Universities, training centres and vision labs need a small four-wheel-drive robot car with a camera that pans and tilts. Students drive it, program it and take it apart. A supplier of teaching robots will sell it ready to run and stock its spares, so pieces must come apart with ordinary tools. It is a middle-priced product: cost matters, but not before repair and a solid feel.

It drives on dry indoor floors, carpet and paving, turns between desks, and is picked up by whatever part comes to hand. It should speak, light what lies close ahead and show its state to someone looking down on it. Accessories such as torches clip to a MIL-STD-1913 rail and must point where the camera looks.

It carries a Raspberry Pi 4B: 85 x 56 mm, M2.5 holes on 58 x 49 mm, 40 pins at 2.54 mm.

The maker assembles, wires and tests in house. Within reach are general job shops for castings, printed parts, machining, sheet metal, plastics, rubber, extrusions, welding and circuit boards, and the usual catalogue suppliers.

| Need | Target or limit |
|---|---|
| Volume | 2,000 a year |
| Size, camera level, aerial included | 220 long, 200 wide, 280 mm high at most |
| Mass without accessory | 1.5 kg at most |
| Speed on the level | 0.5 m/s or more |
| Turning | within a 300 mm circle |
| Ramp, with accessory | 8° continuously; no tipping at 10°, camera pointing anywhere |
| Ground clearance | 25 mm or more |
| Accessory | 0.2 kg |
| Camera travel | all round; 20° down to 80° up |
| Lens | 140° or wider, view unobstructed |
| Running time | 2 h at 18 W average |
| Battery cells | reached with one hand tool |

The designer's answer:

**What the ramp and the circle ask**

I budget 1.34 kg for the rover, so with the accessory it weighs 1.54 kg, or 15 N. On 8° the slope takes 15 x sin 8° = 2.1 N; with 0.3 N assumed for rolling, the wheels must push 2.4 N. On 80 mm tyres that is 2.4 x 0.04 / 4 = 0.024 N m a wheel.

Two handling cases matter more than driving. The whole loaded weight may come down on one wheel, 15 N, and someone will lift the empty rover by its head, 13 N.

**Steering without a steered axle**

A steered front axle on a 98 mm wheelbase at 30° lock turns about a point 97.6 / tan 30° = 169 mm from the middle of the rear axle. The outer wheels then need a circle of over 500 mm. Running the two sides at different speeds turns the rover on the spot. The outer tyre corners sweep 2 x √(86.2² + 88.8²) = 248 mm.

The price is scrubbing. With an even 3.75 N on each wheel and friction of 0.8, turning needs up to 3.0 x 48.8 / 65 x 0.04 = 0.09 N m a wheel. A track of 129.9 mm against a wheelbase of 97.6 mm keeps that down.

One motor a side with a belt would need 0.048 N m on the ramp. I choose four N20 gearmotors of about 100:1 instead. I take 0.03 N m as their lasting torque and 0.15 N m at stall, so the ramp is continuous duty and turning is short-time duty. At 155 rpm they give 0.65 m/s.

**Wheels carried by the motor shafts**

Separate wheel bearings would add a housing at each corner. I let the gearbox's 3 mm shaft carry the wheel, whose middle stands 24 mm outside the motor's face. A quarter of the weight gives 3.75 x 24 = 90 N mm at the bush. Whether the plain bush stands that for classroom hours isn't shown; it will wear first, so its life under the heavier rear load is to be tested before release. With the whole loaded weight on one wheel, the shaft sees 15 x 22.5 / 2.0 = 169 MPa where its flat begins. Steel carries that, but drops are still to be tested.

Each motor lies in a moulded clamp that closes the opening it needs in floor and wall. A brass coupler joins the shaft to a 12 mm hexagon in the hub. The hollow rubber tyre is stretched over the hub, and a ring clamps its outer bead dry. With glue a worn tyre would cost a new wheel, so five M2 screws hold the ring. The hub's wall is only 1.6 mm thick there, so they go into brass inserts in 6 mm bosses between the spokes.

**Two folded shells and a stack between them**

A moulded body would need large tools for 2,000 a year, and every new connector would change them. Folded 2 mm aluminium needs none. The lower shell, the tub, is 76 mm wide and fits between the tyres with 5.7 mm a side. The upper shell, the deck, clears the tyres by 4.9 mm where its nose and tail slope down.

A flat frame under the deck carries the electronics on posts. The driver board and the battery hang below it. The audio board and the computer stand above it, on posts that pass through the deck's opening, so the computer's ports stay in reach.

Cells above the deck would raise 138 g by about 50 mm and push the camera tower up. I hang them between the axles, 4.8 mm above the tub's floor.

**A head that carries a torch**

With its centre 20 mm above the rail, a 0.2 kg accessory lies √(61² + 21²) = 65 mm from the tilt axis and asks 0.13 N m. The head, about 0.14 kg at no more than 40 mm, adds 0.05 N m. The ST3215-HS bus servo stalls at 1.96 N m, and I take a third of that, 0.65 N m, as lasting. It is larger than the load needs. I choose it because the tilting head needs an output on one face and a pivot on the other, and I use the same servo for pan.

A one-sided arm would put the 13 N lift on one bearing, with the arm 19 mm off centre. A yoke of 1.2 mm sheet holds the tilt servo on both sides. The servo's case turns with the head, and a bracket round its front carries camera, lamp and hood. The rail is screwed to the hood, so it aims with the camera.

The pan servo hangs under a plate on four 35 mm posts, which leave 1.6 mm below its case. If the head jams, 1.96 N m puts 20 N sideways on each post. With both ends held, that is 20 x 17.5 / 11.5 = 30 MPa at the tapped end of a 5 mm aluminium post.

At 30° down the hood's lowest corner passes about 8.7 mm above the pan plate. At 90° up its rear edge stands about 0.7 mm from the yoke. There, 23 mm from the axis, the stalled servo would pinch a finger with 1.96 / 0.023 = 85 N. So I limit its torque to 0.4 N m, which leaves 17 N. The firmware writes this limit to the tilt servo at every start, so a spare gets it too.

**Leads that follow the head**

A slip ring for a 15-way camera ribbon would cost more than the travel is worth. Ribbon, lamp lead and servo lead hang in open loops behind the tower. The ribbon has 214 mm between its clips and needs 208 mm at the ends of travel. Nothing stops the pan axis mechanically, so the firmware stops it at ±180°. Switched off, it can be turned further by hand and strain the leads, so a mechanical stop must still be designed.

Motor leads have loops that let the tub drop 40 mm before they are unplugged.

**Two hours from three cells**

Three 18650 cells in series suit 12 V motors and servos. They hold 11.1 x 3.4 = 37.7 Wh, which is 2.1 h at 18 W. Four stalled motors take 3.0 A and two servos stalled at full torque 4.8 A; with the electronics, that comes close to the 10 A fuse.

Computer, camera, lamp, display, speakers, button and charge socket are bought. The computer's pins are 8.5 mm long and its posts 16 mm, so a 12 mm raised socket on the audio board gives them 4.5 mm of engagement.

**How the pieces are made**

- **Sheet pieces:** 5052-H32, laser cut, and bent where they fold. Clinch nuts give most of the threads.
- **Hubs, rings and clamps:** at 8,000 a year each, these small pieces repay injection moulds. The hub has no undercut; the clamp needs one slide for the motor's room.
- **Tyres:** pressed in rubber round a core and stretched off it.
- **Couplers:** turned from hexagon bar, so the wheel's hexagon needs no milling.
- **Rail:** extruded 6063, with slots and screw seats milled.

**Building and opening it**

The board stack is built on the bench and enters the deck from below. Computer, speakers, tower and head follow from above. The cells go in next, and the tub closes the bottom with its motors and wheels already fitted.

Four M2.5 socket screws hold the tub. With one 2 mm key it comes down, the motor leads unplug by hand, and the cells are open.

**Check against the brief**

| Target | Verdict |
|---|---|
| Volume, price | processes suit 2,000 a year; not costed |
| Size | met: about 195 x 172.4 x 251.25 mm |
| Mass | budgeted at 1.34 kg; to be weighed |
| Speed | met: 0.65 m/s |
| Turning circle | 248 mm about its middle; to be tested, since the heavier rear shifts the turning point |
| 8° ramp | 0.024 N m a wheel if shared evenly, of an assumed 0.03; to be tested |
| Tipping at 10° | to be tested; estimated at 16° with the accessory and the head turned back or up |
| Clearance | met: 33.0 mm under the clamp screws' heads |
| 0.2 kg accessory | met on servo torque: 0.18 of the 0.4 N m allowed; servo bearings to be tested |
| Camera travel | ±180° and -30° to +90° in the mechanism; lead loops to be tested |
| Lens | angle met: 160°; the hood stays out of view, but with the camera level the rover's own nose lies 68° below the lens axis and may show at the picture's edge; to be tested. At 20° down the platform's front tab stands 36° below the axis and will show, so it must be cut down; the nose, then 44° below the axis, may show too, and if so a lens nearer 140° must be tried |
| Running time | 2.1 h from nominal capacity; thin margin, to be tested |
| Cells | met: one 2 mm key |
| Dry floors, carpet, paving | smooth floors suited; wheel torque on carpet and paving joints is to be measured; the deck is open, so no rain |
| Speech, light, state | two 2 W speakers and a 1 W lamp, to be tried; state missed: from above the pan plate hides the display, which must move |
| Picked up by any part | open: the pan servo's bearings under the 13 N lift, the aerial and the lead loops must be worked out |
| MIL-STD-1913 rail | drawn 21.2 mm wide, with 5.3 mm slots every 10 mm; tolerances to be checked against the standard |
| Ordinary tools | met: keys, cross-head drivers and spanners undo all screws, nuts and posts |

These weak spots remain:

- The short wheelbase that eases turning also limits steep ramps and hard starts with an accessory. At stall the motors push 4 x 0.15 / 0.04 = 15 N, enough to tip it backward. So the driver board holds starts and stops to 0.7 m/s², which on 10° tips like standing on 14°.
- Rear wheels carry more than their share, so a loaded turn on a grippy floor may take nearly all their motors have. If they stall, stronger ones are needed.
- With the head tilted about 64°, the hood rises to 283 mm.
- Nothing brakes the wheels or the head when power is off. On 8°, (2.1 - 0.3) x 0.04 / 4 = 0.018 N m a wheel starts it rolling away, and gearbox drag is still to be measured against that. So every rover is to come with a rubber wedge, not in the model yet, to be set against a downhill tyre before it is switched off on a ramp. If power fails while it drives there, only the drag holds it; should that prove too small, a brake must be added.
- The tyre is held dry: the ring clamps its outer bead, but the inner one holds by its stretch alone. Its grip is to be tested at the motor's 0.15 N m.

No rover leaves without the tilt servo's limit, the limit on starts and stops, and the wedge, since they keep people from harm. The moulds for hub and ring wait for the test of the tyre's grip.

design.py (build123d, millimetres) builds the pieces and their assembly, and ends with product, the parts list, where each made piece names the folder of its shop programs. Its other words: bodies: what moves as one, the first standing still; joins: how the copies of a body hold; joints: a tree, each at 0 in the pose drawn; rolls: how it runs on the floor; cables: drawn only; order: each copy with the way it comes from, and how far; show: about six seconds of the product at work; along: threaded on before the wire is fixed; yearly: how many are made in a year; spec: the ratings, loads, sizes and flows of such a product; drives: what moves each axis; tools: tool points with their payload. Part 1 of 3:

FILE: design.py
"""Four-wheel-drive rover with a pan-tilt camera head. x to its right, y forward, z up from the floor."""
import math

from build123d import *


WIDTH, LENGTH, HEIGHT = 172.4, 182.9, 251.25
SIDES = (1, -1)
ROOT2, TAN22 = math.sqrt(2), math.tan(math.radians(22.5))
CLEAR = {1.6: 1.8, 2: 2.3, 2.5: 2.9, 3: 3.3, 4: 4.5}  # clearance holes by screw size
PITCH = {1.6: 0.35, 2: 0.4, 2.5: 0.45, 3: 0.5, 4: 0.7}
BOARD_T = 1.6

# Wheels, about their own axis from the tyre's middle
TYRE_D, TYRE_W, TYRE_WALL, LUG_H, TREAD_PITCHES = 80, 42.5, 2.2, 1.3, 10
AXLE_Y, AXLE_Z, WHEEL_X = 48.8, TYRE_D / 2, (WIDTH - TYRE_W) / 2
RIM_R, RIM_FACE, FLANGE_T, BEAD_R, BEAD_W = 25.5, 19.6, 1.6, 23.5, 2.6
BEAD_FACE = RIM_FACE - FLANGE_T
BARREL_BORE, RING_BORE, RING_PLAY = 20.2, 19.2, 0.1
OUTER_BEAD_R, BEAD_STRETCH, BEAD_PINCH = 21.9, 0.55, 0.2  # the outer bead is the smaller, and lies between a shoulder of the hub and the rim ring
SPOKES, SPOKE_W, SPOKE_BLEND, RIB_R, MARKS, MARK_R = 5, 8, 4, 2.1, 10, 22.5
RING_SCREW_R, RING_BOSS = 18, 6
RING_SCREWS = [Rot(0, 0, (k + 0.5) * 360 / SPOKES) * Pos(RING_SCREW_R, 0, BEAD_FACE) for k in range(SPOKES)]  # between the spokes
DISH = [(8.8, -0.6), (BARREL_BORE, 11.4)]  # underside of the spokes
HUB_SEAT, HUB_FACE, HUB_HEX, HUB_HEX_DEPTH = 0.5, 3.5, 12, 5

# N20 gearmotors and couplers
MOTOR_FACE, GEARBOX_L, CAN_L, MOTOR_W, MOTOR_H, SHAFT_D, SHAFT_L = 41, 9, 15, 12, 10, 3, 10
MOTOR_HOLES, BUSH_D = 9, 4  # two M1.6 in the gearbox's face, and its bush
CLAMP_X, CLAMP_SPAN, CLAMP_WALL, CLAMP_FACE, CLAMP_PLAY, INSERT_D, INSERT_L = 28.5, 21.6, 1.6, 1.5, 0.05, 3, 4
CLAMP_L = GEARBOX_L + CAN_L + 0.3
CLAMP_HALF, CLAMP_TOP = MOTOR_W / 2 + CLAMP_PLAY + CLAMP_WALL, MOTOR_H / 2 + CLAMP_PLAY + CLAMP_WALL
CLAMP_ROUND, RELIEF_INSET = 0.75, 0.5  # inside corners have half the wall; in the motor's room their centres lie this far inside the gearbox's square corners
CLAMP_LIFT = 2.1  # it goes through the tub's wall this far above its place, then drops into the floor
COUPLER_X = MOTOR_FACE + CLAMP_FACE + 1.1
COUPLER_L = WHEEL_X + HUB_SEAT - COUPLER_X
COUPLER_NECK, COUPLER_HEX_L, COUPLER_BORE_L, COUPLER_TAP_L, SET_SCREW_AT, BREAK = 9, 8, 9.5, 8, 4, 0.4

# Body: 2 mm sheet, inside radius of one thickness
BODY_T, BELLY, DECK_TOP, TUB_HALF = 2, 33.7, 87.3, 38
FLOOR, DECK_Z = BELLY + BODY_T, DECK_TOP - BODY_T
FRAME_Z = DECK_Z - BODY_T
DECK_HALF, DECK_BREAK, WING_BREAK, WING_TIP = 68, 67.8, 67, 81.7
NOSE_Y = LENGTH / 2 + 2 * BODY_T * (ROOT2 - 1)  # where slope and lip would meet
NOSE_Z = DECK_TOP - (NOSE_Y - DECK_BREAK)
TUB_BREAK = NOSE_Y - NOSE_Z + BELLY + BODY_T * ROOT2
LIP_L, END_L, END_SCREW_X, END_SCREW_AT = 26, 18.5, 24, 10.5
DECK_SCREWS = [(x, y) for y in (61.8, -61.8) for x in (28, -28)]
CLINCH_HOLE = {2: 4.2, 2.5: 4.2, 4: 5.4}
PANEL_AT = 13.6  # down the tail slope
PLUG_X, BUTTON_X, JACK_X, ANTENNA_X = (-28, -15), 0, 15, 28
PLUG_D, BUTTON_D, JACK_D, SMA_D = 6.5, 12, 8, 6.35

# Board stack, on the Raspberry Pi pattern of 49 x 58
STACK_X, STACK_Y = 24.5, (20.5, -37.5)
STACK = [(s * STACK_X, y) for y in STACK_Y for s in SIDES]
HAT_HALF, HAT_REAR, HAT_FRONT, HEADER_Y = 28, -41, 24, -8.5
DRIVER_RIGHT, DRIVER_REAR, SPARE_HEADER_X = 35.5, -62, 32.5
DRIVER_POST, HANGER_POST, STACK_POST, TOP_POST, SPACER_L, POST_AF = 6, 8, 11, 5, 3, 4.7
HANGER_T, SOCKET_H, SPACER_HOLE, SPACER_PILOT = 3, 8.5, 3.7, 1.4
PI_PIN_TIP = 8.5  # Raspberry Pi 4B: its header's pins end this far from the board
STACKING_H, STACKING_BODY = 12, 5  # the audio board's socket is raised on its tails, so that these pins go 4.5 deep
DRIVER_Z = FRAME_Z - DRIVER_POST - BOARD_T
HANGER_Z = DRIVER_Z - HANGER_POST - HANGER_T
BATTERY_Z = HANGER_Z - SPACER_L - BOARD_T
AUDIO_Z = DECK_Z + STACK_POST
PI_Z, PI_T = AUDIO_Z + BOARD_T + STACK_POST + TOP_POST, 1.4
BATTERY_HALF, BATTERY_REAR, BATTERY_FRONT = 30, -54, 41
BATTERY_HOLES = [(s * 20.5, y) for y in (37.5, -50.5) for s in SIDES]
HOLDER_Y, HOLDER_L, CELL_PITCH, CELL_DROP = -3, 75, 19.6, 10.4
CELL_D, CELL_L, CELL_BAY = 18.4, 65, 18.7  # 18650, up to 18.6 across
THERMISTOR_AT, THERMISTOR_D = (CELL_PITCH / 2, 4), 2.4  # its bead lies on two cells

# The servos' sockets stand behind the audio board, in the deck's opening
PAN_SOCKET, TILT_SOCKET, BUS_SOCKET_H, BUS_SOCKET_FLOOR, PLUG_L = (-5.5, -47.5), (5.5, -47.5), 5.9, 1.7, 8
# The other keyed sockets. Those of motors, button and charger face out at their board's edge.
LAMP_SOCKET, DISPLAY_SOCKET, PACK_SOCKET, AERIAL_SOCKET = (13.5, -48), (-13.5, -48), (-23.5, 10), (-15, -21)
PH_MOUTH, XH_MOUTH = 6.25, 9.2  # JST side entry: from the pins to the mouth
MOTOR_SOCKETS = [(s * 9, y) for y in (HAT_FRONT - PH_MOUTH, DRIVER_REAR + PH_MOUTH) for s in SIDES]
ESP32_AT, PACK_PITCH = (-9.3, -14.6), 4.8
OUTPUT_SOCKET, BUTTON_SOCKET, CHARGE_SOCKET = (6, 37.4), (-6, BATTERY_REAR + PH_MOUTH), (5.5, BATTERY_REAR + XH_MOUTH)
SPEAKER_SOCKETS, FAN_SOCKET, USB_SOCKET = [(s * 14, -35) for s in SIDES], (15, 8), (-14, 19)
HEADPHONE_JACK, JACK_PEGS = (-2.7, 15.4), (3.6, -3.4)  # its mouth faces forward, under the computer's ports
RIBBON_W, CLIP_SIZE, CLIP_WAY, BOARD_CLIP, HEAD_CLIP_Y = 16, (22, 5, 4), 2.3, (-3, HAT_REAR + 2.8), 26  # 15-way camera ribbon, held by a clip at each end of its loop

# Speakers and platform
POST_X, POST_Y, SHORT_POST, LONG_POST, CARRIER_T = 43, (6.4, -51.6), 8, 30, 3
MAIN_POSTS = [(s * POST_X, y) for y in POST_Y for s in SIDES]
SPEAKER_Y, SPEAKER_L, SPEAKER_W, SPEAKER_H, SPEAKER_EARS = sum(POST_Y) / 2, 42, 24, 11, 48
CARRIER_HOLES = [(s * span / 2, d) for span, d in ((POST_Y[0] - POST_Y[1], 2.7), (SPEAKER_EARS, 2.2)) for s in SIDES]
CARRIER_Z = DECK_TOP + SHORT_POST
PLATE_T, PLATFORM_Z = 1.5, CARRIER_Z + CARRIER_T + LONG_POST
PLATFORM_TOP, PLATFORM_HALF, TAB_Y, TAB_TOP = PLATFORM_Z + PLATE_T, 30.4, 55.7, 150
DISPLAY_Y, DISPLAY_SPAN, DISPLAY_GLASS = -46.6, 40, (30, 11.5, 1.45)  # 0.91 inch OLED panel

# ST3215 bus servo, about its output axis from the middle of the case
SERVO_W, SERVO_BACK, SERVO_FRONT, SERVO_FACE, SERVO_STEP = 24.7, 10.1, 35.1, 16, 14.4
SERVO_HOLE_X, SERVO_HOLES_TOP, SERVO_HOLES_BACK = 10.25, (8.3, 29), (8.3, 32.75)
DISC_D, DISC_T, DISC_LEAD, DISC_PCD, DRIVE_FACE, IDLER_FACE, SPLINE_TOP, PIVOT_D = 20, 2.5, 0.7, 14, 19.1, -17.9, 18, 4.5
DISC_HOLES = [(a * DISC_PCD / 2 / ROOT2, b * DISC_PCD / 2 / ROOT2) for a in SIDES for b in SIDES]
IDLER_PLAY = 0.6  # the idler slides in by this much while the head goes between the cheeks, and its screws draw it out again
SOCKET_X, SOCKET_Y, SOCKET_DEPTH, PIVOT_END = 4.6, 14.2, 6.5, IDLER_FACE + IDLER_PLAY

# Head
PAN_Y, TILT_Z, PAN_POST, THIN_T = -33.2, 210, 35, 1.2
PAN_POSTS = [(s * 17.4, y) for y in (-2, -35.8) for s in SIDES]
PAN_PLATE_Z = PLATFORM_TOP + PAN_POST
PAN_SERVO_Z = PAN_PLATE_Z - SERVO_FACE
YOKE_Z, YOKE_HALF, CHEEK_R = PAN_SERVO_Z + DRIVE_FACE, (DRIVE_FACE - IDLER_FACE) / 2, 10.8
HEAD_X = (DRIVE_FACE + IDLER_FACE) / 2  # the servo's case stands this far right of the yoke's middle
# From here on, about the tilt axis
BRACKET_Y, HOOD_HALF, HOOD_TOP, SHOULDER = 41, SERVO_FACE + PLATE_T + THIN_T, 31.8, 8.3
HOOD_SCREWS = [(35.3, 17.3), (15.3, 17.3)]
CAMERA_HOLES = [(s * 10.5, z) for z in (11.5, -1) for s in SIDES]
STANDOFF_D = 3.2  # self-clinching, M2
LENS_Z, LENS_Y, LAMP_Z, LAMP_D = 3.7, 63.9, 21.8, 15
LAMP_STUD, LAMP_STUD_L = 6, 4.5  # hollow, M6 x 0.75
# MIL-STD-1913 rail
RAIL_Y, RAIL_L, RAIL_H, RAIL_W, RAIL_NECK = 21.1, 56, HEIGHT - TILT_Z - HOOD_TOP, 21.2, 15.6
RAIL_SLOTS, SLOT_PITCH, SLOT_W, SLOT_DEPTH, RAIL_SCREWS, RAIL_BORE, RAIL_SEAT = 5, 10, 5.3, 3, (-20, 20), 9.5, 4.2  # the screws' heads lie under the slots' floor
RAIL_WIDEST = RAIL_H - 2.5  # puts the lower 19.0 gauge line 4.1 under the top
RAIL_SECTION = [(RAIL_NECK / 2, 0), (RAIL_NECK / 2, RAIL_WIDEST - 3.3), (RAIL_W / 2, RAIL_WIDEST - 0.5), (RAIL_W / 2, RAIL_WIDEST), (RAIL_W / 2 - RAIL_H + RAIL_WIDEST, RAIL_H)]

UP, DOWN = (Align.CENTER, Align.CENTER, Align.MIN), (Align.CENTER, Align.CENTER, Align.MAX)


def both(half):
    """An outline that is symmetric about x = 0, from its right half."""
    return [*half, *[(-p[0], *p[1:]) for p in reversed(half) if p[0]]]


def outline(points, radius=0):
    """A polygon with rounded corners; a point's third number is its own radius."""
    corners, arcs = [Vector(*p[:2]) for p in points], []
    for k, p in enumerate(corners):
        r = points[k][2] if len(points[k]) > 2 else radius
        back, on = (corners[k - 1] - p).normalized(), (corners[(k + 1) % len(corners)] - p).normalized()
        half = math.radians(back.get_angle(on)) / 2
        arcs.append([p + back * (r / math.tan(half)), p + (back + on).normalized() * (r / math.sin(half) - r), p + on * (r / math.tan(half))] if r else [p])
    edges = [Edge.make_three_point_arc(*arc) for arc in arcs if len(arc) == 3]
    edges += [Edge.make_line(a[-1], b[0]) for a, b in zip(arcs, [*arcs[1:], arcs[0]])]
    face = Face(Wire(edges))
    return Sketch([face if face.normal_at().Z > 0 else -face])


def after_bend(edge, angle, t):
    """The plane of the flange that follows a bend; edge has x along the bend, y toward the flange and the sheet on z = 0 to t."""
    centre = edge.from_local_coords((0, 0, 2 * t if angle > 0 else -t))
    turn = Axis((0, 0, 0), edge.x_dir)
    return Plane(centre + (edge.origin - centre).rotate(turn, angle), edge.x_dir, edge.z_dir.rotate(turn, angle))


def bend(edge, angle, t, *spans):
    """Adds a bend of inside radius t over the given spans of an edge, and returns the plane of the flange."""
    axis = Axis(edge.from_local_coords((0, 0, 2 * t if angle > 0 else -t)), edge.x_dir * math.copysign(1, angle))
    for a, b in spans:
        section = Face(Wire.make_polygon([edge.from_local_coords(p) for p in ((a, 0, 0), (b, 0, 0), (b, 0, t), (a, 0, t))]))
        revolve(section, axis, abs(angle))
    return after_bend(edge, angle, t)


def ahead(plane, length):
    return Plane(plane.from_local_coords((0, length, 0)), plane.x_dir, plane.z_dir)


def right_edge(x, z):
    return Plane((x, 0, z), (0, -1, 0), (0, 0, 1))


def clover(centre_d):
    """The opening for a servo disc's centre screw and four M3 screws."""
    with BuildSketch(mode=Mode.PRIVATE) as sketch:
        Circle(centre_d / 2)
        with Locations(*DISC_HOLES):
            Circle(CLEAR[3] / 2)
        with PolarLocations(DISC_PCD / 4, 4, 45):
            Rectangle(DISC_PCD / 2, 2)
    return sketch.sketch


SETBACK_45, SETBACK_90 = 2 * BODY_T * TAN22, 2 * BODY_T
DECK_FLAT, TUB_FLAT = DECK_BREAK - SETBACK_45, TUB_BREAK - SETBACK_45
SLOPE_L = (NOSE_Y - DECK_BREAK) * ROOT2 - SETBACK_45 - SETBACK_90
SLOPE = after_bend(Plane((0, DECK_FLAT, DECK_Z)), -45, BODY_T)
TUB_END = after_bend(Plane((0, TUB_FLAT, BELLY)), 45, BODY_T)
HALF_TURN = Rot(0, 0, 180)
END_SCREWS = [turn * TUB_END.location * Pos(s * END_SCREW_X, END_SCREW_AT) * Rot(180, 0, 0) for turn in (Rot(), HALF_TURN) for s in SIDES]
CLAMP_SCREWS = [(s * CLAMP_X, e * AXLE_Y + k * CLAMP_SPAN / 2) for e in SIDES for s in SIDES for k in SIDES]


def panel(x, out=0):
    """A place on the outside of the tail slope, z outward."""
    return HALF_TURN * SLOPE.location * Pos(-x, PANEL_AT, BODY_T + out)


# ---------------------------------------------------------------- sheet metal

def make_tub():
    """Its walls bear under the frame; the four end screws alone hold it, so that it comes off as the cells' cover."""
    side, wall, foot = TUB_HALF - SETBACK_90, TUB_HALF - BODY_T, BELLY + SETBACK_90
    tip, corner, end_half, window = LENGTH / 2, 63, 32, CLAMP_HALF + 0.25  # the motor clamps fill the windows
    under_deck = DECK_BREAK + DECK_TOP - BODY_T * ROOT2 - 0.5
    nose = [(tip - (51 - foot), foot, 0), (tip, 51), (tip, 63.2), (under_deck - 63.2, 63.2, 0), (under_deck - FRAME_Z, FRAME_Z)]
    with BuildPart() as tub:
        with BuildSketch(Plane.XY.offset(BELLY)):
            add(outline([(0, -TUB_FLAT), (end_half, -TUB_FLAT), (end_half, -corner, 0.9), (side, -corner), (side, corner), (end_half, corner, 0.9), (end_half, TUB_FLAT), (0, TUB_FLAT)]))
            with Locations(*[(MOTOR_FACE - CLAMP_L - 0.25, e * AXLE_Y) for e in SIDES]):
                RectangleRounded(CLAMP_L, 2 * window, 0.5, align=(Align.MIN, Align.CENTER), mode=Mode.SUBTRACT)
            with Locations(*CLAMP_SCREWS):
                Circle(CLEAR[2] / 2, mode=Mode.SUBTRACT)
        extrude(amount=BODY_T)
        bend(right_edge(side, BELLY), 90, BODY_T, (-corner, -AXLE_Y - window), (window - AXLE_Y, AXLE_Y - window), (AXLE_Y + window, corner))
        with BuildSketch(Plane.YZ.offset(wall)):
            add(outline([*nose, (22, FRAME_Z), (22, 66), (-37, 66), (-37, FRAME_Z), *[(-p[0], *p[1:]) for p in reversed(nose)]], 1))
            with Locations(*[(e * AXLE_Y, AXLE_Z) for e in SIDES]):
                RectangleRounded(2 * window, 2 * (CLAMP_TOP + CLAMP_LIFT + 0.25), 0.5, mode=Mode.SUBTRACT)
            with Locations(*[(e * 86, 52.7) for e in SIDES]):
                RectangleRounded(3, 6, 1, mode=Mode.SUBTRACT)
        extrude(amount=BODY_T)
        mirror(about=Plane.YZ)
        for turn in (Rot(), HALF_TURN):
            end = bend(Plane(turn * Pos(0, TUB_FLAT, BELLY)), 45, BODY_T, (-end_half, end_half))
            extrude(end * outline(both([(end_half, 0), (end_half, 2), (wall - 0.6, 6, 1), (wall - 0.6, END_L - 5, 1), (wall - 5.6, END_L, 1)])), BODY_T)
        with Locations(*END_SCREWS):
            Hole(CLEAR[2.5] / 2, BODY_T)
    return tub.part


def make_deck():
    wing_x, wing_root, wing_half, lip_half = WING_BREAK - SETBACK_45, 29, 14.5, TUB_HALF - BODY_T - 0.5
    wing_l = (WING_TIP + SETBACK_90 * (ROOT2 - 1) - WING_BREAK) * ROOT2 - SETBACK_45 - SETBACK_90
    relief = [(wing_x, wing_root), (wing_x - 1, wing_root, 0.9), (wing_x - 1, wing_root + 2, 0.9), (66.3, wing_root + 2, 0.5), (66.3, 35.5, 1), (DECK_HALF, 37.3, 1), (DECK_HALF, DECK_FLAT)]
    front, rear = [(31, 53.3), (25.5, 58.7), (18.3, 58.7), (15, 62.1)], [(21.5, -60.2), (24.5, -57.5), (24.5, -43.3)]
    tab = [(-31, 14, 0.5), (-29.8, 12.8, 0.5), (-29.8, 8.2, 0.5), (-31, 7, 0.5)]
    with BuildPart() as deck:
        with BuildSketch(Plane.XY.offset(DECK_Z)):
            add(outline(both([*[(p[0], -p[1], *p[2:]) for p in reversed(relief)], *relief])))
            add(outline([*rear, (28.5, -39.2), (39.3, -39.2), (39.3, 21.8), (31, 21.8), *both(front), *tab, (-31, -37), *[(-x, y) for x, y in reversed(rear)]], 1.5), mode=Mode.SUBTRACT)
            with Locations(*DECK_SCREWS):
                Circle(CLEAR[2.5] / 2, mode=Mode.SUBTRACT)
            with Locations(*MAIN_POSTS):  # tapped in the sheet: 4.4 pitches, which strip at 1.6 kN
                Circle(2.5 / 2, mode=Mode.SUBTRACT)
        extrude(amount=BODY_T)
        for turn in (Rot(), HALF_TURN):
            slope = bend(Plane(turn * Pos(0, DECK_FLAT, DECK_Z)), -45, BODY_T, (-DECK_HALF, DECK_HALF))
            extrude(slope * outline(both([(DECK_HALF, 0), (DECK_HALF, 9.9, 1), (59, 19, 1), (46.5, 19, 1), (37.5, SLOPE_L - 1), (lip_half, SLOPE_L - 1), (lip_half, SLOPE_L)])), BODY_T)
            lip = bend(ahead(slope, SLOPE_L), -90, BODY_T, (-lip_half, lip_half))
            extrude(lip * outline(both([(lip_half, 0), (lip_half, LIP_L - 5, 1), (lip_half - 5, LIP_L, 1)])), BODY_T)
            wing = bend(Plane(turn * right_edge(wing_x, DECK_Z).location), -45, BODY_T, (-wing_root, wing_root))
            extrude(wing * outline(both([(wing_root, 0), (wing_half, wing_l)])), BODY_T)
            lip = bend(ahead(wing, wing_l), -90, BODY_T, (-wing_half, wing_half))
            extrude(lip * outline(both([(wing_half, 0), (9, 6, 1)])), BODY_T)
        with Locations(*END_SCREWS):
            Hole(CLINCH_HOLE[2.5] / 2, 2 * BODY_T + 1)
        for x, d in ((PLUG_X[0], PLUG_D), (PLUG_X[1], PLUG_D), (BUTTON_X, BUTTON_D + 0.2), (JACK_X, JACK_D + 0.2), (ANTENNA_X, 6.5)):
            with Locations(panel(x)):
                Hole(d / 2, BODY_T)
    return deck.part


def make_frame():
    """The plate under the deck from which the boards and the battery hang."""
    front = [(29, 24.5), (29, 52.5), (25.5, 56), (12, 56), (10, 58.3)]
    with BuildPart() as frame:
        with BuildSketch():
            add(outline(both([(TUB_HALF - 3, -65.5), (TUB_HALF, -62.5), (TUB_HALF, 62.5), (TUB_HALF - 3, 65.5)]), 1))
            add(outline([(17, -58.5), (17, -43), (20.5, -41), (20.5, -34.4, 0.5), (35.6, -34.4, 0.5), (35.6, 17.4, 0.5), (20.5, 17.4, 0.5), (20.5, 24.5), *both(front),
                         (-20.5, 24.5), (-20.5, 16.5), (-28.5, 16.5), (-28.5, -33.5), (-20.5, -33.5), (-20.5, -41), (-17, -43), (-17, -58.5)], 1), mode=Mode.SUBTRACT)
            with Locations(*STACK):
                Circle(CLEAR[2.5] / 2, mode=Mode.SUBTRACT)
            with Locations(*DECK_SCREWS):
                Circle(CLINCH_HOLE[2.5] / 2, mode=Mode.SUBTRACT)
            with Locations(*[(s * x, y) for x, y in ((14.5, 59.5), (21, -50.8)) for s in SIDES]):
                Circle(CLEAR[2] / 2, mode=Mode.SUBTRACT)
        extrude(amount=BODY_T)
    return frame.part


def make_battery_hanger():
    """The right-hand strip; turned over, it is the left-hand one."""
    (x, front), (_, rear) = BATTERY_HOLES[::2]
    with BuildPart() as hanger:
        with BuildSketch():
            add(outline([(x - 4, front + 4), (x + 2, front + 4), (x + 10, front - 6), (x + 10, rear + 6), (x + 2, rear - 4), (x - 4, rear - 4), (x - 4, rear + 2), (x, rear + 7), (x, front - 7), (x - 4, front - 2)], 2))
            with Locations(*STACK[::2], *BATTERY_HOLES[::2]):
                Circle(CLEAR[2.5] / 2, mode=Mode.SUBTRACT)
        extrude(amount=HANGER_T)
    return hanger.part


def make_speaker_carrier():
    """Open toward the boards; its origin is the speaker's middle."""
    inner, outer, end, gap = -12, 20.3, 32.7, SPEAKER_L / 2 + 0.3
    half = [(outer, end - 8), (outer - 8, end), (inner + 4, end), (inner, end - 4), (inner, gap), (4, gap, 0.5), (4, gap + 5, 0.5), (8, gap + 5, 0.5), (8, gap, 0.5), (SPEAKER_W / 2 + 0.3, gap, 0.5)]
    with BuildPart() as carrier:
        with BuildSketch():
            add(outline([*half, *[(p[0], -p[1], *p[2:]) for p in reversed(half)]], 1))
            for y, d in CARRIER_HOLES:
                with Locations((0, y)):
                    Circle(d / 2, mode=Mode.SUBTRACT)
        extrude(amount=CARRIER_T)
    return carrier.part


def make_platform():
    flat, legs, window, top = TAB_Y - 2 * PLATE_T, 24.5, 13.3, TAB_TOP - PLATFORM_Z - 2 * PLATE_T

    def ear(y, root):
        return [(PLATFORM_HALF, y - 7), (root, y - 3.5), (POST_X + 1.7, y - 3.5), (POST_X + 3.5, y - 1.7), (POST_X + 3.5, y + 1.7), (POST_X + 1.7, y + 3.5), (root, y + 3.5), (PLATFORM_HALF, y + 7)]

    with BuildPart() as platform:
        with BuildSketch():
            add(outline(both([*ear(POST_Y[1], 34), *ear(POST_Y[0], 34), (PLATFORM_HALF, flat - 6), (legs, flat, 0), (window, flat, 0), (window, 41.5)]), 1))
            with Locations(*MAIN_POSTS, *PAN_POSTS):
                Circle(CLEAR[2.5] / 2, mode=Mode.SUBTRACT)
            with Locations(*[(s * x, y) for x, y in ((23.6, 39), (STACK_X, -51.6), (18, 47), (DISPLAY_SPAN / 2, DISPLAY_Y)) for s in SIDES]):
                Circle(CLEAR[2] / 2, mode=Mode.SUBTRACT)
            with Locations(*[(s * STACK_X, y) for y in (-2.2, -23.9) for s in SIDES]):
                SlotOverall(19.7, 4.4, rotation=90, mode=Mode.SUBTRACT)
            with Locations((0, 29)):
                add(clover(9), mode=Mode.SUBTRACT)
            with Locations((0, DISPLAY_Y)):
                RectangleRounded(DISPLAY_GLASS[0] + 1, DISPLAY_GLASS[1] + 1, 0.8, mode=Mode.SUBTRACT)
            with Locations((0, PAN_Y + SOCKET_Y)):  # for the pan servo's plugs
                RectangleRounded(22, 8, 2, mode=Mode.SUBTRACT)
        extrude(amount=PLATE_T)
        tab = bend(Plane((0, flat, 0)), 90, PLATE_T, (-legs, -window), (window, legs))
        # The tab takes a camera on 21 x 12.5 when the head is left off; its lower holes are open hooks.
        hook = [(10.5, top - 7.5), (10.5, 7.3), (7.7, 5.3), (7.7, 1.2, 0.5), (9.4, 1.2, 0.5), (9.4, 3.9), (11.6, 3.9), (11.6, 1.5, 0.5), (window, 0, 0)]
        half = [(7, top - 3.7), *hook, (legs, 0, 0), (16.3, 6.8), (16.3, top - 3.3), (13, top)]
        with BuildSketch(tab):
            add(outline(both(half), 1))
            with Locations((10.5, top - 3.4), (-10.5, top - 3.4)):
                Circle(CLEAR[2] / 2, mode=Mode.SUBTRACT)
        extrude(amount=PLATE_T)
    return platform.part


def make_pan_plate():
    """About the pan axis."""
    with BuildPart() as plate:
        with BuildSketch():
            add(outline(both([(2.5, -14.3, 1), (2.5, -20.8, 1), (21, -20.8), (21, 33.7), (12.5, 42.2), (2.5, 42.2, 0.6), (2.5, 39.6, 1)]), 2))
            Circle(DISC_D / 2 + 0.6, mode=Mode.SUBTRACT)
            RectangleRounded(14.6, 34.2, 1, align=(Align.CENTER, Align.MIN), mode=Mode.SUBTRACT)
            with Locations(*[(x, y - PAN_Y) for x, y in PAN_POSTS], *[(s * 17, y) for y in (-16.8, 17.5) for s in SIDES]):
                Circle(CLEAR[2.5] / 2, mode=Mode.SUBTRACT)
            with Locations(*[(s * SERVO_HOLE_X, y) for y in SERVO_HOLES_TOP for s in SIDES]):
                Circle(CLEAR[2] / 2, mode=Mode.SUBTRACT)
        extrude(amount=PLATE_T)
    return plate.part


def make_yoke():
    """About the pan axis, from its underside."""
    side, foot, axis, half = YOKE_HALF - THIN_T, 2 * THIN_T, TILT_Z - YOKE_Z, 10
    slant, crank, elbow = CHEEK_R * ROOT2, -21.2, 14
    waist = (axis - slant - elbow - half) / 2  # where the two 45 degree edges in front would meet
    with BuildPart() as yoke:
        with BuildSketch():
            add(outline([(0, -17.6), (9, -17.6, 2), (side - 1.3, -half - 1.3), (side - 1.3, -half), (side, -half), (side, half), (side - 1.3, half), (side - 1.3, half + 1.3), (9, 17.6, 2), (0, 17.6)]))
            add(clover(10.6), mode=Mode.SUBTRACT)
        extrude(amount=THIN_T)
        bend(right_edge(side, 0), 90, THIN_T, (-half, half))
        with BuildSketch(Plane.YZ.offset(YOKE_HALF)):
            add(outline([(-half, foot), (half, foot), (half, elbow, 3), (-waist, elbow + half + waist, 4), (CHEEK_R / ROOT2, axis - CHEEK_R / ROOT2), (-CHEEK_R / ROOT2, axis + CHEEK_R / ROOT2),
                         (crank, axis + slant + crank, 3), (crank, 17, 3), (-half, 17 + crank + half, 3)]))
            with Locations((0, axis)):
                Circle(CHEEK_R)
                add(clover(10.6), mode=Mode.SUBTRACT)
        extrude(amount=THIN_T)
        mirror(about=Plane.YZ)
    return yoke.part


def make_camera_bracket():
    """About the tilt axis: a U round the servo's front end, with camera and lamp on its face."""
    side, root, low, high, fold = SERVO_FACE - PLATE_T, BRACKET_Y - 2 * PLATE_T, -13, 22.2, 12  # above fold, the sides run on as flat ears for the hood's nuts
    notch = RIBBON_W / 2 + 2  # the ribbon runs down behind the face and turns up to the camera's socket here
    face = Plane((0, BRACKET_Y, 0), (1, 0, 0), (0, -1, 0))
    with BuildPart() as bracket:
        with BuildSketch(face):
            add(outline(both([(notch, -6, 1.5), (notch, low, 1), (side, low), (side, fold), (side - 1.2, fold, 0.7), (side - 1.2, high, 1), (8, 27, 2)])))
            with Locations(*CAMERA_HOLES):
                Circle(STANDOFF_D / 2, mode=Mode.SUBTRACT)
            with Locations((0, LAMP_Z)):
                Circle(LAMP_STUD / 2 + 0.15, mode=Mode.SUBTRACT)
        extrude(amount=PLATE_T)
        split(bisect_by=Plane.YZ)
        bend(Plane((side, BRACKET_Y, 0), (0, 0, -1), (0, -1, 0)), 90, PLATE_T, (-fold, -low))
        with BuildSketch(Plane.YZ.offset(SERVO_FACE)):
            add(outline([(root, low, 0), (root, fold, 0), (root - 0.9, fold, 0.7), (root - 0.9, fold + 1.5, 0.7), (root + 2.1, fold + 1.5), (root + 2.1, high), (12, high), (5.7, high - 6.3),
                         (5.7, 9.2, 0.5), (8.6, 7.4), (11.2, 7.4), (11.2, 11.7), (17, 11.7), (18.5, 9.4), (26.2, 9.4, 0.5), (26.2, 7.4, 0.5), (34.2, 7.4, 0.5),
                         (34.2, -7.4, 0.5), (26.2, -7.4), (26.2, low + 1.5), (27.7, low)], 0.8))
            with Locations(*[(y, SERVO_HOLE_X) for y in {*SERVO_HOLES_TOP, *SERVO_HOLES_BACK}], *[(y[1], -SERVO_HOLE_X) for y in (SERVO_HOLES_TOP, SERVO_HOLES_BACK)]):
                Circle(2.4 / 2, mode=Mode.SUBTRACT)
            with Locations(*HOOD_SCREWS):
                Circle(CLINCH_HOLE[2] / 2, mode=Mode.SUBTRACT)
        extrude(amount=PLATE_T)
        mirror(about=Plane.YZ)
    return bracket.part


def make_hood():
    """About the tilt axis."""
    setback = 2 * THIN_T * TAN22
    flat, slope_l, wall_top = HOOD_HALF - SHOULDER - setback, SHOULDER * ROOT2 - 2 * setback, HOOD_TOP - SHOULDER - setback
    front, rear, brow, nape = 65.6, -10, 61.5, -6.3
    vent_rear, vent_front, vent_top, vent_pitch, vent_h = 38.7, 45, 10.2, 3.5, 2
    with BuildPart() as hood:
        with BuildSketch(Plane.XY.offset(HOOD_TOP - THIN_T)):
            add(outline([(0, rear - 4), (flat - 4, rear - 4, 1), (flat, rear), (flat, front), (0, front)]))
            with Locations(*[(0, RAIL_Y + y) for y in RAIL_SCREWS]):
                Circle(CLINCH_HOLE[4] / 2, mode=Mode.SUBTRACT)
        extrude(amount=THIN_T)
        shoulder = bend(right_edge(flat, HOOD_TOP - THIN_T), -45, THIN_T, (-front, -rear))
        extrude(shoulder * outline([(-front, 0), (-rear, 0), (-rear, 6.3, 1), (-nape, slope_l), (-brow, slope_l), (-brow, 7, 1), (-front, 2.8, 1)]), THIN_T)
        bend(ahead(shoulder, slope_l), -45, THIN_T, (-brow, -nape))
        with BuildSketch(Plane.YZ.offset(HOOD_HALF - THIN_T)):
            add(outline([(brow, wall_top, 0), (brow, 19.3), (57.6, 15.3), (57.6, -3.3), (47.7, -13), (39.5, -13), (34.9, -8.5), (34.9, 11.7), (32.2, 14.4), (19.9, 14.4), (18.9, 13.6), (12.2, 13.6),
                         (10.9, 12.5), (nape + wall_top - 12.5 + 0.7, 12.5), (nape, wall_top, 0)], 1))
            for k in range(5):
                z = vent_top - k * vent_pitch
                drop = vent_front - vent_rear
                add(outline([(vent_rear, z), (vent_rear, z - vent_h), (vent_front, z - vent_h - drop), (vent_front, z - drop)] if k < 4 else
                            [(vent_rear, z), (vent_rear, z - vent_h - 1), (vent_rear + 2.6, z - drop + 0.7), (vent_front - 0.7, z - drop + 0.7)], 0.25), mode=Mode.SUBTRACT)
        extrude(amount=THIN_T)
        with Locations(*[Plane.YZ.offset(HOOD_HALF).location * Pos(p) for p in HOOD_SCREWS]):
            CounterSinkHole(2.4 / 2, 3.8 / 2, THIN_T, 90)
        mirror(about=Plane.YZ)
    return hood.part


# ---------------------------------------------------------------- machined

def make_rail():
    with BuildPart() as rail:
        extrude(Plane.XZ * outline(both(RAIL_SECTION)), RAIL_L / 2, both=True)
        with Locations((0, 0, RAIL_H)):
            with GridLocations(0, SLOT_PITCH, 1, RAIL_SLOTS):
                Box(RAIL_W, SLOT_W, SLOT_DEPTH, align=DOWN, mode=Mode.SUBTRACT)
            with Locations(*[(0, y) for y in RAIL_SCREWS]):
                CounterBoreHole(CLEAR[4] / 2, RAIL_BORE / 2, RAIL_H - RAIL_SEAT)
    return rail.part


def make_coupler():
    """From the motor's end: 3 mm D-shaft with an M3 set screw, to a 12 mm wheel hexagon with M4."""
    neck_l, corner = COUPLER_L - COUPLER_HEX_L, HUB_HEX / math.sqrt(3)
    with BuildPart() as coupler:
        with BuildSketch():
            RegularPolygon(HUB_HEX / 2, 6, major_radius=False)
        extrude(amount=COUPLER_L)
        lead = corner - HUB_HEX / 2 + 0.2
        turned = [(SHAFT_D / 2 + BREAK, 0), (COUPLER_NECK / 2 - BREAK, 0), (COUPLER_NECK / 2, BREAK), (COUPLER_NECK / 2, neck_l), (corner + 0.1, neck_l), (corner + 0.1, COUPLER_L - lead - 0.1), (corner - lead, COUPLER_L),
                  (2, COUPLER_L), (2, COUPLER_L - COUPLER_TAP_L), (3.3 / 2, COUPLER_L - COUPLER_TAP_L), (3.3 / 2, COUPLER_BORE_L), (SHAFT_D / 2, COUPLER_BORE_L), (SHAFT_D / 2, BREAK)]
        revolve(Plane.XZ * outline(turned), Axis.Z, mode=Mode.INTERSECT)
        with Locations(Plane.XZ.location * Pos(0, SET_SCREW_AT)):
            Cylinder(3 / 2, COUPLER_NECK, align=DOWN, mode=Mode.SUBTRACT)
    return coupler.part


# ---------------------------------------------------------------- moulded

def hub_inside():
    """The hub's inner side as (r, z), from the hexagon's rim out to the inner flange."""
    return [(DISH[0][0] - 0.3, HUB_SEAT - HUB_HEX_DEPTH), *DISH, (BEAD_R - 2.3, DISH[1][1] - 2), (BEAD_R - 1.9, -RIM_FACE)]


def make_hub():
    (r0, z0), (r1, z1) = DISH
    band, shoulder = 2.9, BEAD_FACE - BEAD_W + BEAD_PINCH
    slope = Vector(r1 - r0, 0, z1 - z0).normalized()
    with BuildPart() as hub:
        revolve(Plane.XZ * outline([(r0, z0), (r1 + 0.8, z1 + 0.8 * slope.Z / slope.X), (r1 + 0.8, z1 + band + 0.8), (r0 - 1, z0 + band - 1), (r0 - 1, z0)]), Axis.Z)
        with BuildSketch(Plane.XY.offset(-RIM_FACE)) as star:
            with PolarLocations(BEAD_R / 2, SPOKES):
                Rectangle(BEAD_R, SPOKE_W)
            fillet(star.vertices().sort_by_distance((0, 0, 0))[:SPOKES], SPOKE_BLEND)
        extrude(amount=2 * RIM_FACE, mode=Mode.INTERSECT)
        with BuildPart(mode=Mode.PRIVATE) as rib:
            with Locations(Plane((r0 - 1.2, 0, z0 + band - 1.5), z_dir=slope)):
                Cylinder(RIB_R, 24, align=UP)
            revolve(Plane.XZ * outline([(r0 - 3, z0 + 1.5), (r0, z0 + 1.5), (r1 + 0.8, z1 + 1.5), (r1 + 0.8, BEAD_FACE - 0.3), (r0 - 3, BEAD_FACE - 0.3)]), Axis.Z, mode=Mode.INTERSECT)
        with PolarLocations(0, SPOKES):
            add(rib.part)
            hollow = outline([(r0 + 1, z0), (r1 - 0.1, z0), (r1 - 0.1, z1 + 1.9), (r0 + 1, z0 + 2.7)])  # cores the rib from behind
            add(extrude(Plane.XZ * hollow, 1, both=True, mode=Mode.PRIVATE), mode=Mode.SUBTRACT)
        barrel = [*hub_inside()[2:], (RIM_R, -RIM_FACE), (RIM_R, -BEAD_FACE), (BEAD_R + 0.02, -BEAD_FACE), (BEAD_R - 0.3, shoulder - 0.6), (BEAD_R - 0.7, shoulder),
                  (OUTER_BEAD_R + 0.03, shoulder), (OUTER_BEAD_R, BEAD_FACE - 0.7), (OUTER_BEAD_R - 0.7, BEAD_FACE), (BARREL_BORE + 0.1, BEAD_FACE)]
        revolve(Plane.XZ * outline(barrel), Axis.Z)
        with Locations(*RING_SCREWS):  # bosses for the ring's inserts
            Cone(RING_BOSS / 2 + 0.1, RING_BOSS / 2, INSERT_L + 2, align=DOWN)
            Hole(INSERT_D / 2)
        revolve(Plane.XZ * outline([(CLEAR[4] / 2, hub_inside()[0][1]), *hub_inside()[:2], (r0 - 0.1, HUB_SEAT + 0.6), (6.3, HUB_FACE), (CLEAR[4] / 2, HUB_FACE)]), Axis.Z)
        with BuildSketch(Plane.XY.offset(HUB_SEAT)):  # 12 mm wheel hexagon
            RegularPolygon(HUB_HEX / 2 + 0.08, 6, major_radius=False)
        extrude(amount=-HUB_HEX_DEPTH, taper=-0.5, mode=Mode.SUBTRACT)
    return hub.part


def make_rim_ring():
    notch = 2 * RIB_R + 0.4
    with BuildPart() as ring:
        with BuildSketch(Plane.XY.offset(BEAD_FACE)):
            Circle(RIM_R)
            Circle(RING_BORE, mode=Mode.SUBTRACT)
            with PolarLocations(RING_BORE - 0.4, SPOKES):
                with Locations((0, 3.2), (0, -3.2)):
                    RectangleRounded(2.8, 1.8, 0.4)
                Rectangle(1.8, notch, mode=Mode.SUBTRACT)
        extrude(amount=FLANGE_T)
        with Locations((0, 0, RIM_FACE)), PolarLocations(MARK_R, MARKS, 180 / MARKS):
            Cylinder(1.5, 0.3, align=UP)
        pilot, end = BARREL_BORE + 0.1 - RING_PLAY, BEAD_FACE - BEAD_W  # centred in the hub's bore, and clocked by its gaps on the spokes' ribs
        revolve(Plane.XZ * outline([(RING_BORE, BEAD_FACE), (RING_BORE + 0.03, end), (pilot - 0.35, end), (pilot - 0.03, end + 0.5), (pilot, BEAD_FACE)]), Axis.Z)
        with Locations((0, 0, BEAD_FACE)), PolarLocations(RING_BORE, SPOKES):
            Box(4, notch, BEAD_W, align=DOWN, mode=Mode.SUBTRACT)
        with Locations(*RING_SCREWS):  # room for the hub's bosses, and an ear on each
            Cylinder(RING_BOSS / 2 + 0.4, BEAD_W, align=DOWN, mode=Mode.SUBTRACT)
            Cylinder(RING_BOSS / 2, FLANGE_T, align=UP)
            Hole(CLEAR[2] / 2)
        with Locations((0, 0, RIM_FACE)), PolarLocations(RING_BORE - 0.6, SPOKES):  # a low step round each notch
            Box(3.4, 6.4, 0.3, align=DOWN, mode=Mode.SUBTRACT)
    return ring.part


def tyre_section(inset, bead_r, bead_z, heel):
    """A face in (r, z) under the lugs' tops by inset: flat in the middle, domed beside it, round the shoulder as far as r = heel, then to the bead."""
    flat, dome, radius = 3.5, math.radians(19), TYRE_D / 2 - inset
    carcass_r = (TYRE_W / 2 - flat - (TYRE_D / 2 - LUG_H) * math.sin(dome)) / (1 - math.sin(dome))
    shoulder_r, way = carcass_r + LUG_H - inset, Vector(math.cos(dome), math.sin(dome))
    centre = Vector(0, flat) + way * (radius - shoulder_r)
    end = Vector(heel, centre.Y + math.sqrt(shoulder_r ** 2 - (heel - centre.X) ** 2))
    with BuildSketch(mode=Mode.PRIVATE) as section:
        with BuildLine():
            CenterArc((0, flat), radius, 0, math.degrees(dome))
            TangentArc(centre + way * shoulder_r, end, tangent=(-way.Y, way.X))
            Polyline(end, (heel, bead_z), (bead_r, bead_z))
            mirror(about=Plane.XZ)
            Line((radius, -flat), (radius, flat))
            Line((bead_r, -bead_z), (bead_r, bead_z))
        make_face()
    return Plane.XZ * section.sketch


def tyre_air():
    return tyre_section(LUG_H + TYRE_WALL, OUTER_BEAD_R - BEAD_STRETCH, BEAD_FACE - BEAD_W, RIM_R + 2)


def make_tyre():
    # Lugs as (across, round), each with its place in the pitch and its pockets.
    arrow = both([(7, -5.8), (10.3, -1), (9.7, 5), (5.5, 5.6), (5.5, 2.6)])
    zigzag = both([(4, -2.3), (4, -3.6), (7, -1.6), (8.6, -3), (11.3, -0.2), (9, 1.8), (7.3, 0.8), (5.2, 3.2), (3, 1.8)])
    shoulder = [(11.6, 1.6), (12.5, -0.8), (14.8, -3.2), (19.5, -3.3), (19.5, 3), (15.2, 2.8), (11.9, 4)]
    notched = [(11.6, -3.2), (14.2, -2.6), (14.2, 0.3), (16.9, 0.3), (16.9, -2.9), (19.5, -2.9), (19.5, 2.8), (12.8, 2.6), (11.4, 0.4)]
    lugs = [(0, [arrow], [(0, -1.6, 9.6, 3.4)]), (0.5, [zigzag], []),
            (-0.25, [[(s * w, v) for w, v in shoulder] for s in SIDES], [(s * 17.3, 0, 2.2, 3.2) for s in SIDES]),
            (0.25, [[(s * w, v) for w, v in notched] for s in SIDES], [])]
    with BuildPart(mode=Mode.PRIVATE) as tread:
        for place, shapes, pockets in lugs:
            with BuildSketch(Plane(Rot(0, 0, place * 360 / TREAD_PITCHES) * Plane((30, 0, 0), (0, 0, -1), (1, 0, 0)).location)):
                for points in shapes:
                    add(outline(points))
                for w, v, across, around in pockets:
                    with Locations((w, v)):
                        Rectangle(across, around, mode=Mode.SUBTRACT)
            extrude(amount=12)
        revolve(HALF_TURN * (tyre_section(0, BEAD_R, 1, 30) - tyre_section(LUG_H + 1, BEAD_R, 1, 30)), Axis.Z, mode=Mode.INTERSECT)
    with BuildPart() as tyre:
        revolve(tyre_section(LUG_H, OUTER_BEAD_R - BEAD_STRETCH, BEAD_FACE, RIM_R + 0.1) - tyre_air(), Axis.Z)
        Cylinder(BEAD_R - BEAD_STRETCH, TYRE_W, align=DOWN, mode=Mode.SUBTRACT)
        with PolarLocations(0, TREAD_PITCHES):
            add(tread.part)
    return tyre.part

def clamp_room():
    """The motor's room in its clamp: close on the gearbox's sides and relieved round its corners, wider round the can, with the holes for bush and face screws."""
    with BuildPart() as room:
        with BuildSketch(Plane.YZ):
            RectangleRounded(MOTOR_W + 2 * CLAMP_PLAY, MOTOR_H + 2 * CLAMP_PLAY, CLAMP_ROUND)
            with GridLocations(MOTOR_W - 2 * RELIEF_INSET, MOTOR_H - 2 * RELIEF_INSET, 2, 2):
                Circle(CLAMP_ROUND)
        extrude(amount=-GEARBOX_L)
        extrude(room.faces().sort_by(Axis.X)[0], 2 * CAN_L, taper=-0.7)
        with BuildSketch(Plane.YZ):
            Circle(BUSH_D / 2 + CLAMP_PLAY)
            with GridLocations(MOTOR_HOLES, 0, 2, 1):
                Circle(CLEAR[1.6] / 2)
        extrude(amount=CLAMP_FACE + 1)
    return room.part


def make_motor_clamp():
    """About the middle of the motor's face, shaft along x. A sleeve that encloses the gearbox and closes the tub's floor and wall; its feet seat on the floor."""
    foot_z, draft, sleeve_l, boss_d = FLOOR - AXLE_Z, 0.7, 17, 6
    nose = CLAMP_FACE - foot_z * math.tan(math.radians(draft))
    flat_end, wall = TUB_HALF - SETBACK_90 - MOTOR_FACE - 0.2, TUB_HALF - BODY_T - MOTOR_FACE - 0.2
    floor, from_end = Plane.XY.offset(foot_z), (Align.MAX, Align.CENTER)
    with BuildPart() as clamp:
        with BuildSketch(floor), Locations((nose, 0)):
            RectangleRounded(sleeve_l + nose, 2 * CLAMP_HALF, 0.6, align=from_end)
        extrude(amount=CLAMP_TOP - foot_z, taper=draft)
        with BuildSketch(floor), Locations((CLAMP_X - MOTOR_FACE, 0)):
            SlotOverall(CLAMP_SPAN + boss_d - 0.4, boss_d, rotation=90)
        extrude(amount=INSERT_L + 1, taper=draft)
        fillet(clamp.edges(Select.NEW).filter_by(lambda e: e.center().Z > foot_z + 1), CLAMP_ROUND)
        with BuildSketch(floor), Locations((flat_end, 0)):
            RectangleRounded(CLAMP_L + flat_end, CLAMP_SPAN + boss_d + 1.4, 2, align=from_end)
        extrude(amount=CLAMP_WALL, taper=draft)
        fillet(clamp.edges(Select.NEW).group_by(lambda e: round(e.center().Z, 2))[-1], CLAMP_ROUND)
        with BuildSketch(floor), Locations((nose, 0)):
            RectangleRounded(CLAMP_L + nose, 2 * CLAMP_HALF, 0.6, align=from_end)
        extrude(amount=-BODY_T, taper=draft)
        with BuildSketch(Plane.XY.offset(CLAMP_TOP)), Locations((wall, 0)):  # covers the top of the wall's window
            Rectangle(CLAMP_WALL - 0.2, 2 * CLAMP_HALF - 0.4, align=from_end)
        extrude(amount=CLAMP_LIFT + 0.7, taper=draft)
        fillet(clamp.edges().filter_by(Axis.Y).filter_by(lambda e: abs(e.center().Z - CLAMP_TOP) < 0.01 and abs(e.center().X - wall) < CLAMP_WALL), 0.5)
        add(clamp_room(), mode=Mode.SUBTRACT)
        with Locations((CLAMP_X - MOTOR_FACE, 0)), GridLocations(0, CLAMP_SPAN, 1, 2):
            Hole(INSERT_D / 2)
    return clamp.part


# ---------------------------------------------------------------- circuit boards

def bare_board(left, right, rear, front, holes, pegs=(), hole_d=2.7):
    with BuildPart() as board:
        with BuildSketch():
            with Locations(((left + right) / 2, (rear + front) / 2)):
                RectangleRounded(right - left, front - rear, 3)
            with Locations(*holes):
                Circle(hole_d / 2, mode=Mode.SUBTRACT)
            for x, y, d in pegs:
                with Locations((x, y)):
                    Circle(d / 2, mode=Mode.SUBTRACT)
        extrude(amount=BOARD_T)
    return board.part


def make_driver_board():
    x, y = PACK_SOCKET
    return bare_board(-HAT_HALF, DRIVER_RIGHT, DRIVER_REAR, HAT_FRONT, STACK, [(x, y + s * PACK_PITCH / 2, 1.6) for s in SIDES])


def make_audio_board():
    x, y = HEADPHONE_JACK
    return bare_board(-HAT_HALF, HAT_HALF, HAT_REAR, HAT_FRONT, STACK, [(x, y + peg, 1.7) for peg in JACK_PEGS])


def make_battery_board():
    return bare_board(-BATTERY_HALF, BATTERY_HALF, BATTERY_REAR, BATTERY_FRONT, BATTERY_HOLES, hole_d=SPACER_HOLE)


# ---------------------------------------------------------------- bought units

def block(x, y, z, size, align=UP, mode=Mode.ADD):
    with Locations((x, y, z)):
        Box(*size, align=align, mode=mode)


def rod(d, z0, z1, x=0, y=0, mode=Mode.ADD):
    with Locations((x, y, min(z0, z1))):
        Cylinder(d / 2, abs(z1 - z0), align=UP, mode=mode)


def hexagon(af, z0, z1, mode=Mode.ADD):
    corners = [(af / math.sqrt(3) * math.cos(k * math.pi / 3), af / math.sqrt(3) * math.sin(k * math.pi / 3)) for k in range(6)]
    extrude(Plane.XY.offset(z0) * outline(corners), z1 - z0, mode=mode)


def turned(*profile, mode=Mode.ADD):
    revolve(Plane.XZ * outline(list(profile)), Axis.Z, mode=mode)


def make_gearmotor():
    """N20 with its open gearbox; the shaft leaves the face along z, and y is up."""
    with BuildPart() as motor:
        rod(MOTOR_W, -GEARBOX_L - CAN_L, -GEARBOX_L)
        Box(MOTOR_W + 1, MOTOR_H, 60, mode=Mode.INTERSECT)
        for z in (-GEARBOX_L, -4.8, -1.2):
            block(0, 0, z, (MOTOR_W, MOTOR_H, 1.2))
        for s in SIDES:
            rod(2, -GEARBOX_L, 0, s * 4.6, s * 3.6)
            rod(5.4, -7.6, -5, s * 2.9, -s * 1.4)
            rod(1, -GEARBOX_L, -4, s * 2.9, -s * 1.4)
            rod(1.6, -1.2, 0, s * MOTOR_HOLES / 2, mode=Mode.SUBTRACT)
        rod(7, -3.3, -1.5)
        rod(BUSH_D, -4, 0.7)
        rod(SHAFT_D + 0.04, -3.4, 0.7, mode=Mode.SUBTRACT)
    return motor.part


def make_gearmotor_shaft():
    with BuildPart() as shaft:
        rod(SHAFT_D - 0.02, -3.4, SHAFT_L)
        chamfer(shaft.edges().sort_by(Axis.Z)[-1], 0.3)
        block(0, SHAFT_D / 2, 1.5, (SHAFT_D, 1, SHAFT_L), mode=Mode.SUBTRACT)
    return shaft.part


def make_encoder():
    """Hall board with magnet disc and six-way socket, behind the motor's can."""
    back = -GEARBOX_L - CAN_L
    with BuildPart() as encoder:
        block(0, 4, back, (MOTOR_W, 16, 1.2), DOWN)
        rod(8, back - 1.2, back - 4.5)
        block(0, 9.5, back - 1.2, (10.5, 3.7, 6), DOWN)
        for s in SIDES:
            block(s * 4.2, 4.4, back - 1.2, (2.8, 1.4, 2.4), DOWN)
    return encoder.part


def make_servo_case():
    """The body points along y, the spline along z."""
    plan = outline(both([(SERVO_W / 2 - 2.5, -SERVO_BACK), (SERVO_W / 2, 2.5 - SERVO_BACK), (SERVO_W / 2, SERVO_FRONT, 2)]), 1.5)
    with BuildPart() as case:
        extrude(plan, SERVO_FACE, both=True)
        block(0, 20.7, SERVO_FACE, (14, 25.8, 1.1))
        block(0, 26.6, -SERVO_FACE, (14, 14, 1.4), DOWN)
        for s in SIDES:
            with BuildSketch(Plane.XY.offset(s * SERVO_STEP)):
                Circle(DISC_D / 2 + 0.5)
                with Locations((0, -4.5)):
                    Rectangle(SERVO_W + 1, 20)
            extrude(amount=s * 4, mode=Mode.SUBTRACT)
        for z in (-4.3, 8.3):  # seams of the three-part case
            with BuildSketch(Plane.XY.offset(z)):
                Rectangle(100, 100)
                add(offset(plan, -0.25, mode=Mode.PRIVATE), mode=Mode.SUBTRACT)
            extrude(amount=0.3, mode=Mode.SUBTRACT)
        block(0, 22.5, SERVO_FACE + 0.9, (10.6, 16, 1), mode=Mode.SUBTRACT)
        block(0, 26.6, -SERVO_FACE - 1.2, (10.6, 8, 1), DOWN, Mode.SUBTRACT)
        block(0, SOCKET_Y, -SERVO_FACE, (4 * SOCKET_X + 1, 5.4, SOCKET_DEPTH + 1), mode=Mode.SUBTRACT)
        rod(PIVOT_D, -SERVO_STEP, PIVOT_END)
        rod(3, PIVOT_END, PIVOT_END + 7, mode=Mode.SUBTRACT)
        rod(8.04, 6, SERVO_STEP, mode=Mode.SUBTRACT)
        for s in SIDES:
            for y in SERVO_HOLES_TOP:
                rod(2, SERVO_FACE, SERVO_FACE - 5, s * SERVO_HOLE_X, y, Mode.SUBTRACT)
            for y in SERVO_HOLES_BACK:
                rod(2, -SERVO_FACE, 5 - SERVO_FACE, s * SERVO_HOLE_X, y, Mode.SUBTRACT)
    return case.part


def spline(play=0):
    """Servo spline: 25 teeth on 5.9."""
    return outline([((r := (2.65, 2.95)[k % 2] + play) * math.cos(k * math.pi / 25), r * math.sin(k * math.pi / 25)) for k in range(50)])


def make_servo_output():
    with BuildPart() as output:
        rod(8, 6, SERVO_STEP + 0.3)
        extrude(Plane.XY.offset(SERVO_STEP + 0.3) * spline(), SPLINE_TOP - SERVO_STEP - 0.3)
        rod(3, SPLINE_TOP, SPLINE_TOP - 6, mode=Mode.SUBTRACT)
    return output.part


def make_servo_sockets():
    with BuildPart() as sockets:
        block(0, SOCKET_Y, -SERVO_FACE, (4 * SOCKET_X + 1, 5.4, SOCKET_DEPTH + 1))
        for s in SIDES:
            block(s * SOCKET_X, SOCKET_Y, -SERVO_FACE, (8.2, 3.6, SOCKET_DEPTH), mode=Mode.SUBTRACT)
    return sockets.part


def make_bus_socket():
    """Molex 5267, three ways, on the board's top."""
    with BuildPart() as socket:
        Box(9.9, 4.9, BUS_SOCKET_H, align=UP)
        block(0, 0, BUS_SOCKET_FLOOR, (8.2, 3.6, BUS_SOCKET_H), mode=Mode.SUBTRACT)
    return socket.part


def make_servo_plug():
    """Molex 5264, three ways; from its tip, with the wires leaving downward."""
    with BuildPart() as plug:
        block(0, 0, 0, (8.2, 3.65, PLUG_L), DOWN)
        block(0, 0, -PLUG_L, (8.8, 4.2, 0.8))
        with Locations((0, 0, -PLUG_L)), GridLocations(2.5, 0, 3, 1):
            Box(1.9, 2.4, 1, align=UP, mode=Mode.SUBTRACT)
    return plug.part


def make_drive_disc():
    with BuildPart() as disc:
        rod(DISC_D, DRIVE_FACE - DISC_T, DRIVE_FACE)
        chamfer(disc.edges().filter_by(GeomType.CIRCLE), DISC_LEAD)
        rod(9, SERVO_STEP + 0.3, DRIVE_FACE)
        extrude(Plane.XY.offset(SERVO_STEP) * spline(0.01), SPLINE_TOP - SERVO_STEP, mode=Mode.SUBTRACT)
        Hole(3.2 / 2)
        with Locations(*DISC_HOLES):
            Hole(3 / 2)
    return disc.part


def make_idler_disc():
    with BuildPart() as disc:
        rod(DISC_D, IDLER_FACE, IDLER_FACE + DISC_T)
        chamfer(disc.edges().filter_by(GeomType.CIRCLE), DISC_LEAD)
        rod(9, IDLER_FACE, -SERVO_STEP - IDLER_PLAY)
        Hole(PIVOT_D / 2 + 0.03)
        rod(6.4, IDLER_FACE, PIVOT_END + 0.1, mode=Mode.SUBTRACT)
        with Locations(*DISC_HOLES):
            Hole(3 / 2)
    return disc.part


# Raspberry Pi 4B with its parts down; z = 0 is its component face
PI_FRONT, CAMERA_SOCKET, USB_PORT = HAT_REAR + 85, (-16.5, 5.5), (-19, 46.1, -12.2)


def make_computer():
    with BuildPart() as pi:
        with BuildSketch():
            with Locations((0, (HAT_REAR + PI_FRONT) / 2)):
                RectangleRounded(2 * HAT_HALF, PI_FRONT - HAT_REAR, 3)
            with Locations(*STACK):
                Circle(2.7 / 2, mode=Mode.SUBTRACT)
            with Locations((STACK_X, HEADER_Y)), GridLocations(2.54, 2.54, 2, 20):
                Rectangle(0.7, 0.7, mode=Mode.SUBTRACT)
        extrude(amount=PI_T)
        block(4.5, -11.7, 0, (15, 15, 2.4), DOWN)
        block(4.5, 4, 0, (14.5, 10, 1), DOWN)
        for x in (-1, USB_PORT[0]):  # soldered tails of the ports
            with Locations((x, 32, PI_T)), GridLocations(2.3, 2.6, 4, 2):
                Cylinder(0.45, 1.2, align=UP)
            with Locations((x, 38, PI_T)), GridLocations(13.1, 5.7, 2, 2):
                Box(0.5, 1.8, 1.8, align=UP)
        with Locations((17.75, 28, PI_T)), GridLocations(2.54, 2.54, 5, 2):
            Cylinder(0.45, 1.2, align=UP)
        with Locations((17.75, 35.5, PI_T)), GridLocations(15.5, 0, 2, 1):
            Box(0.5, 1.8, 1.8, align=UP)
    return pi.part


def make_computer_ports():
    """Ethernet, USB, HDMI, power and card slot."""
    with BuildPart() as ports:
        for x, w, length, h in ((17.75, 16, 21.3, 13.5), (-1, 14.5, 17.5, 15.6), (USB_PORT[0], 14.5, 17.5, 15.6)):
            block(x, USB_PORT[1] - length / 2, 0, (w, length, h), DOWN)
        block(17.75, USB_PORT[1] - 6, -3.5, (11.8, 12, 8.2), DOWN, Mode.SUBTRACT)
        for x in (-1, USB_PORT[0]):
            for z in (USB_PORT[2], USB_PORT[2] + 8.4):
                block(x, USB_PORT[1] - 5, z, (12.3, 10, 4.7), Align.CENTER, Mode.SUBTRACT)
        for y, w in ((-29.8, 9), (-15, 6.5), (-1.5, 6.5), (13, 7)):
            block(-25.5, y, 0, (7.4, w, 3.2), DOWN)
        block(0, -33.5, PI_T, (12, 11.4, 1.4))
        block(0, -40.8, PI_T + 0.3, (11, 3.2, 0.8))  # the memory card's end
    return ports.part


def make_computer_header():
    with BuildPart() as header:
        block(STACK_X, HEADER_Y, 0, (5, 50.8, 2.5), DOWN)
        with Locations((STACK_X, HEADER_Y, PI_T + 1)), GridLocations(2.54, 2.54, 2, 20):
            Box(0.64, 0.64, PI_T + 1 + PI_PIN_TIP, align=DOWN)
    return header.part
